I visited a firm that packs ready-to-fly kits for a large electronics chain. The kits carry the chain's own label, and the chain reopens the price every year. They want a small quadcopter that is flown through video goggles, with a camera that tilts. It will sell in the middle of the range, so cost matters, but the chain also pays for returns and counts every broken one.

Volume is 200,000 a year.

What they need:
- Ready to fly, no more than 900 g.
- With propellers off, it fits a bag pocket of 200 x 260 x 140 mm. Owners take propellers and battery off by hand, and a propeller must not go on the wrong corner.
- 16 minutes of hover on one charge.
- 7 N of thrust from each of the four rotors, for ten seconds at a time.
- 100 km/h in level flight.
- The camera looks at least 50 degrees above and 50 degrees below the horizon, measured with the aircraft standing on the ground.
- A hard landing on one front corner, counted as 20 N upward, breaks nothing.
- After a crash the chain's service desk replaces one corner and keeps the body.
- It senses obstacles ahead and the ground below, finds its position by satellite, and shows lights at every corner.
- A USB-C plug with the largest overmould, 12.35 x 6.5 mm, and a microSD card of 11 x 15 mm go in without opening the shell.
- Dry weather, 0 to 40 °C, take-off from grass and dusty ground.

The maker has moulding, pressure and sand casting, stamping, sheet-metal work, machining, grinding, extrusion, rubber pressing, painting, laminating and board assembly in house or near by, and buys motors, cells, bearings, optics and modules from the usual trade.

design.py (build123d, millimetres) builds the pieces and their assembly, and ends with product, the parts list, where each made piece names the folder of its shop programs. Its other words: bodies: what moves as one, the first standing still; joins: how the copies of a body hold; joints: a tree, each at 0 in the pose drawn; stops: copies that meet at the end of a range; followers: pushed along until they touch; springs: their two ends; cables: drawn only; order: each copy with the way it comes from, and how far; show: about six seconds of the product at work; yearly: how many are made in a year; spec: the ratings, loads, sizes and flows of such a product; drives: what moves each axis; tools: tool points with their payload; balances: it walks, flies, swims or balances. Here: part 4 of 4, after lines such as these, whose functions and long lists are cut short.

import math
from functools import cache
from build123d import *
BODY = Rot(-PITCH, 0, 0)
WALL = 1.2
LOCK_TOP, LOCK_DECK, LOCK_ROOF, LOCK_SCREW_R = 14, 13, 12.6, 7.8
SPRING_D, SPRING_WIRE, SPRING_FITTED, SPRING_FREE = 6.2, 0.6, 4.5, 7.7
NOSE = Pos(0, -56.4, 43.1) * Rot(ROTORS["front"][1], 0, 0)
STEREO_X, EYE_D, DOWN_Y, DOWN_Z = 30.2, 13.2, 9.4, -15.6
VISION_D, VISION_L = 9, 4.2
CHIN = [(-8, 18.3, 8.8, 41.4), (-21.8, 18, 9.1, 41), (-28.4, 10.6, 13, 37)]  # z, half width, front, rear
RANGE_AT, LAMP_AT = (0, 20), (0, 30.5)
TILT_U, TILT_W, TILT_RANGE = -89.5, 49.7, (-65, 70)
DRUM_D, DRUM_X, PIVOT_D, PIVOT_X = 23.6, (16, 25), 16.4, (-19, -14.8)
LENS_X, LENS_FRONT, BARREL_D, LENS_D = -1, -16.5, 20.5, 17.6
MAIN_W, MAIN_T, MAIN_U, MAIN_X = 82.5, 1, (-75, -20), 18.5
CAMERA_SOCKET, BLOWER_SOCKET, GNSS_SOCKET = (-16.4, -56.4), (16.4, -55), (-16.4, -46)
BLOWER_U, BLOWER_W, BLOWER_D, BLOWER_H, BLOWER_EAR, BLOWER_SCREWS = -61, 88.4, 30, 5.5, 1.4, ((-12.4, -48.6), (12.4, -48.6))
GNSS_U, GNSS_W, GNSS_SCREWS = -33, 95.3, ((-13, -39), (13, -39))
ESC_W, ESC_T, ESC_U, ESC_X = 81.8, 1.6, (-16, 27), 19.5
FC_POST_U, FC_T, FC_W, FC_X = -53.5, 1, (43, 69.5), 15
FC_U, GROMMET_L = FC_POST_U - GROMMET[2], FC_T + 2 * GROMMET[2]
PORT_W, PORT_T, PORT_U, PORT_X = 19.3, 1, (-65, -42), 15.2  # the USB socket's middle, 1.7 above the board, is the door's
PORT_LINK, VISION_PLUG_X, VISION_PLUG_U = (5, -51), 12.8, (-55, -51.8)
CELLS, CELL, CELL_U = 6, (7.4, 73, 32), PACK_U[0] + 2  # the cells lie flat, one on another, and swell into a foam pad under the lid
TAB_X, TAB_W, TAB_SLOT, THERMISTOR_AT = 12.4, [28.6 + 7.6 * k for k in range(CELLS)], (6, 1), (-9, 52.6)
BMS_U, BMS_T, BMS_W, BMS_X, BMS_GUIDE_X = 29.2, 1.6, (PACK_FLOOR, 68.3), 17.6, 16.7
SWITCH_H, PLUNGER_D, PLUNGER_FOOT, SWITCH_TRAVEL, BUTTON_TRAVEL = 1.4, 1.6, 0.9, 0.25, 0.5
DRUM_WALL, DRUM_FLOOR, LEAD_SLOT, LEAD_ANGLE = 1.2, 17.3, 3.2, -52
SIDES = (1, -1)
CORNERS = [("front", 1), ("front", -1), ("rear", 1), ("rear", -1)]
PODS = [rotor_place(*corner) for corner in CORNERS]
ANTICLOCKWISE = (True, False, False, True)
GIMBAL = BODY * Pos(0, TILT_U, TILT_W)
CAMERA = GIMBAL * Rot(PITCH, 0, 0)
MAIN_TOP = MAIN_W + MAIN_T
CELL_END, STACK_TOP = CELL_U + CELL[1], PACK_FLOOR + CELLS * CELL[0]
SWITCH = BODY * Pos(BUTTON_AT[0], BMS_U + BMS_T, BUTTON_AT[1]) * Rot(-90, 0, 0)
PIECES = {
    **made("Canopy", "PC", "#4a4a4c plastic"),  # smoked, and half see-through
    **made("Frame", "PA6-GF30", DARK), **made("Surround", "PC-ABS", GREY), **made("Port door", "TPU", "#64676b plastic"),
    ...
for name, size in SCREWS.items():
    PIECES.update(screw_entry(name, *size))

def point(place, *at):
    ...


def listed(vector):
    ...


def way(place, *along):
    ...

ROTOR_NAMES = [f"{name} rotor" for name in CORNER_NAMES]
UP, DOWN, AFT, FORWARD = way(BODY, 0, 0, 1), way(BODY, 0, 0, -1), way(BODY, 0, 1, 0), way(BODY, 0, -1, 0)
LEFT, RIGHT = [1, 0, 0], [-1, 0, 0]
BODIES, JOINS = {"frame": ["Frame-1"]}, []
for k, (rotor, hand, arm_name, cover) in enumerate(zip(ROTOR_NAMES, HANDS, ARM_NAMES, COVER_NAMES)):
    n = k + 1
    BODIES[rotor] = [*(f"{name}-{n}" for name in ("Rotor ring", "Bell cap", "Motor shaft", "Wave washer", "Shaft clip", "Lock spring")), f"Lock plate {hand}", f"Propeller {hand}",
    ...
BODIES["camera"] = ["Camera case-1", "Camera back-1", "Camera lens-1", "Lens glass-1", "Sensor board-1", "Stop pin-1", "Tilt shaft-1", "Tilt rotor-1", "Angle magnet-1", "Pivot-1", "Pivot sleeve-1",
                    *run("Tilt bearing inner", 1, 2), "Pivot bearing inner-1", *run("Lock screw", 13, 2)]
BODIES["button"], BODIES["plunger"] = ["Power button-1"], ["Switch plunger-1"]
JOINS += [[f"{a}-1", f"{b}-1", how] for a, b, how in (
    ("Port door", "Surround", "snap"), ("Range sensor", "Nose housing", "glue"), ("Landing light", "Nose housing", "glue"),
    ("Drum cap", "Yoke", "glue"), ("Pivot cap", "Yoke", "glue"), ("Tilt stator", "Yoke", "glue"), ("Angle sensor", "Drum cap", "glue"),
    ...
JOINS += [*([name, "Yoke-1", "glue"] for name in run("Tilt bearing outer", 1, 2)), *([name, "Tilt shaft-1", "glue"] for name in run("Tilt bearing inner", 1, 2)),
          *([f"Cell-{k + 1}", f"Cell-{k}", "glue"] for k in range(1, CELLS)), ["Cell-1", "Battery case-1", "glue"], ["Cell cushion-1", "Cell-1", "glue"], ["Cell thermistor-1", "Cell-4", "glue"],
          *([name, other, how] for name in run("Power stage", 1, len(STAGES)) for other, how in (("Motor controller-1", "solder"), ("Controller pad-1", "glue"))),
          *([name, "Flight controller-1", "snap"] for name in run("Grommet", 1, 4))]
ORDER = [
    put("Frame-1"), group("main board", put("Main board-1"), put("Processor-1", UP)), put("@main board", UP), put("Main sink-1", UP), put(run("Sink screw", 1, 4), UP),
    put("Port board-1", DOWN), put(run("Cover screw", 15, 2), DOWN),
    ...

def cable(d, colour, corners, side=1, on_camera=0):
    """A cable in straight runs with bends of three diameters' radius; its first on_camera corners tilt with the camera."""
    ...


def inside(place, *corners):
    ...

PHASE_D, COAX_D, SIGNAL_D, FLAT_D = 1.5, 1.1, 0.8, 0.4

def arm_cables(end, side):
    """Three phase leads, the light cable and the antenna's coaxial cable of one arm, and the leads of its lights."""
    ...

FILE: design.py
def body_cables():
    face, under, plug = FC_U - FC_T, PORT_W, MAIN_TOP + 0.6
    out = Vector(0, 1, 0).rotate(Axis.X, LEAD_ANGLE)
    mouth, (camera_x, camera_u) = Vector(DRUM_FLOOR + 0.6, 0, 0) + out * DRUM_D / 2, CAMERA_SOCKET
    found = [
        cable(SIGNAL_D, "black", inside(CAMERA, (-6, 3.9, -4), (-9.2, 6.2, -1), (-10.6, 0, 0), (-14, 0, 0)) + inside(GIMBAL, (-19.2, 0, 0), (-19.2, 9, 0), (-18.8, 32, 0))
              + inside(BODY, (-14.8, -58, 62), (-14.8, -58, 72), (-20, -57.5, 81), (-20, -57.5, plug + 0.4), (camera_x, camera_u, plug)), on_camera=4),
        cable(FLAT_D, "orange", inside(GIMBAL, mouth - out * 3.8, mouth + out * 2, (18.8, 16, -9), (18.8, 29, -6)) + inside(BODY, (7.6, -59, 47.6), (7.6, face, 47.6))),
        cable(FLAT_D, "orange", inside(GIMBAL, (DRUM_X[1] - 0.4, 5, 0), (DRUM_X[1] - 1, 12.4, 0), (18.8, 17, 0), (18.8, 30, 2)) + inside(BODY, (7.6, -59, 54), (7.6, face, 54))),
        *(cable(FLAT_D, "orange", inside(BODY, (x, face, 66), (x, -58, 66), (x + 1, -57.6, 69), (x + 1, -57, MAIN_W))) for x in (-7.6, -6.4)),
        cable(FLAT_D, "orange", inside(BODY, (*PORT_LINK, PORT_W + PORT_T), (*PORT_LINK, 22.2), (5, -54.4, 22.6), (5, -54.4, 27), (5, -59.2, 34), (5, -59.2, MAIN_W))),
        *(cable(COAX_D, colour, inside(BODY, (x, ESC_U[0] + 1.5, ESC_W + ESC_T + 0.55), (x, MAIN_U[1] - 1.5, MAIN_TOP + 0.7))) for x, colour in ((-4, "red"), (-2, "black"))),
        cable(FLAT_D, "orange", inside(BODY, (2.5, ESC_U[0] + 1.5, ESC_W + ESC_T + 0.2), (2.5, MAIN_U[1] - 1.5, MAIN_TOP + 0.4))),
        cable(SIGNAL_D, "red", inside(BODY, (BLOWER_D / 2, BLOWER_SOCKET[1], BLOWER_W + 1.5), (19.6, BLOWER_SOCKET[1], BLOWER_W + 1.5), (19.6, BLOWER_SOCKET[1], plug), (*BLOWER_SOCKET, plug))),
        cable(SIGNAL_D, "black", inside(BODY, (-15.6, -43, GNSS_W + 0.5), (-19.6, -43, GNSS_W + 0.5), (-19.6, GNSS_SOCKET[1], plug), (*GNSS_SOCKET, plug))),
        cable(SIGNAL_D, "black", inside(NOSE, (*RANGE_AT, CHIN[-1][0] + WALL + 2.2), (*RANGE_AT, -14)) + inside(BODY, (0, -52, 14), (0, -52, under))),
        cable(SIGNAL_D, "white", inside(NOSE, (*LAMP_AT, CHIN[-1][0] + WALL + 1.8), (*LAMP_AT, -19.6)) + inside(BODY, (0, -45, 15.8), (0, -45, under)))]
    for side in SIDES:
        x = STEREO_X - 0.5
        found += [cable(FLAT_D, "orange", inside(NOSE, (STEREO_X, VISION_L + 0.5, 0), (STEREO_X, 7.6, 0), (26, 8, -5), (19, 9.5, -5)) + inside(BODY, (VISION_PLUG_X, VISION_PLUG_U[0], 16.5), (VISION_PLUG_X, VISION_PLUG_U[0], under)), side),
                  cable(FLAT_D, "orange", inside(NOSE, (x, DOWN_Y, DOWN_Z + VISION_L + 0.3), (x, DOWN_Y, -6), (19, 11, -6)) + inside(BODY, (VISION_PLUG_X, VISION_PLUG_U[1], 16), (VISION_PLUG_X, VISION_PLUG_U[1], under)), side)]
    for k, w in enumerate(TAB_W):  # the cells' tabs
        found += [cable(FLAT_D, "grey", inside(BODY, (TAB_X, CELL_END, w), (TAB_X, BMS_U, w)), side) for side in SIDES]
    (u, w), x = THERMISTOR_AT, CELL[2] / 2 + 0.3
    found.append(cable(FLAT_D, "orange", inside(BODY, (x, u + 6, w), (x, CELL_END - 4, w + 3), (x, CELL_END + 0.6, w + 3), (TAB_X, BMS_U, w + 3))))
    return found


# Rails: battery 22.2 V (25.2 V full), 7 A in hover, 20 A steady and 56 A for ten seconds, through the pack's two 40 A fuses, shunts and cut-off transistors,
#   its flat lead and the socket to the motor controller, which has the bulk capacitors and the surge clamp; from there 22.2 V 1 A on a red and black pair
#   to the main board, which makes 5 V 3 A and 3.3 V 2 A. The pack's data lines are isolated; a thermistor lies on its fourth cell.
# Rotors: one three-phase bridge each on the motor controller, 14 A peak, on three 1.5 mm leads through the arm; sensorless, braked electrically.
# Tilt: three-phase driver on the flight controller, 0.6 A, on a flat cable; the angle encoder on a second one.
# Camera: coaxial bundle through the hollow pivot to the main board. Antennas: a coaxial cable from each arm's tip to the main board, under the keepers.
# Lights: 5 V from the motor controller's front edge to each tail board, and from there to the arm strip and the leg board.
# Vision cameras, range sensor and landing light: 3.3 V and 5 V from the port board, which has a flat cable to the main board, as the flight controller has.
# Blower (5 V) and satellite module (3.3 V): a lead each to the main board. The pack's button wakes it, or opens the cut-off transistors and so stops all drives.
CABLES = [*(found for corner in CORNERS for found in arm_cables(*corner)), *body_cables()]
TILT_AT = listed(GIMBAL.position)


def spinning(turns):
    return {rotor: 360 * turns * (1 if a else -1) for rotor, a in zip(ROTOR_NAMES, ANTICLOCKWISE)}


product = {
    "name": "Camera quadcopter",
    "yearly": 200000,
    "pieces": PIECES,
    "bodies": BODIES,
    "joins": JOINS,
    "joints": [*({"name": rotor, "type": "hinge", "on": "frame", "moves": rotor, "at": listed(pod.position), "axis": way(pod, 0, 0, 1)} for rotor, pod in zip(ROTOR_NAMES, PODS)),
               {"name": "tilt", "type": "hinge", "on": "frame", "moves": "camera", "at": TILT_AT, "axis": RIGHT, "range": list(TILT_RANGE)},
               *({"name": name, "type": "slide", "on": "frame", "moves": body, "at": listed(point(SWITCH, 0, 0, along)), "axis": FORWARD, "range": [0, travel]}
                 for name, body, along, travel in (("power button", "button", 4.5, BUTTON_TRAVEL), ("power switch", "plunger", 1, SWITCH_TRAVEL)))],
    "followers": [{"joint": "power switch", "between": ["Switch plunger-1", "Power button-1"], "toward": -1}],
    "stops": [*({"joint": "tilt", "at": end, "between": ["Stop pin-1", "Yoke-1"]} for end in TILT_RANGE),
              {"joint": "power button", "at": 0, "between": ["Power button-1", "Battery case-1"]},
              {"joint": "power switch", "at": SWITCH_TRAVEL, "between": ["Switch plunger-1", "Power switch-1"]}],
    "drives": [*({"joint": rotor, "by": [f"Stator-{k}", f"Rotor ring-{k}"], "rated": 0.03, "peak": 0.075, "speed": 30000 * 6} for k, rotor in enumerate(ROTOR_NAMES, 1)),
               {"joint": "tilt", "by": ["Tilt stator-1", "Tilt rotor-1"], "rated": 0.004, "peak": 0.008, "speed": 60}],
    "tools": [{"on": "Camera case-1", "at": listed(point(CAMERA, LENS_X, LENS_FRONT, 0)), "payload_kg": 0}],
    "balances": True,
    "springs": [{"copy": f"Lock spring-{k}", "from": [rotor, listed(point(pod, 0, 0, LOCK_DECK))], "to": [rotor, listed(point(pod, 0, 0, LOCK_DECK + SPRING_FITTED))]}
                for k, (rotor, pod) in enumerate(zip(ROTOR_NAMES, PODS), 1)],
    "cables": CABLES,
    "order": ORDER,
    "show": [{"move": {"power button": BUTTON_TRAVEL}, "seconds": 0.2}, {"move": {"power button": 0}, "light": True, "seconds": 0.3},
             {"move": {**spinning(2), "tilt": 58}, "seconds": 1.8, "steady": True},
             {"move": {**spinning(6), "tilt": -50}, "seconds": 2.4, "steady": True}, {"move": {**spinning(8), "tilt": 0}, "seconds": 1.3, "steady": True}],
    "spec": {"grams": 795, "volts": 22.2, "watts": 165, "run_hours": 0.27,
             "loads": [*({"on": f"Motor base-{k + 1}", "newtons": 7, "way": way(PODS[k], 0, 0, 1)} for k in (0, 2)),  # full thrust
                       {"on": "Leg tip-1", "newtons": 20, "way": [0, 0, 1]}]},  # a hard landing
}
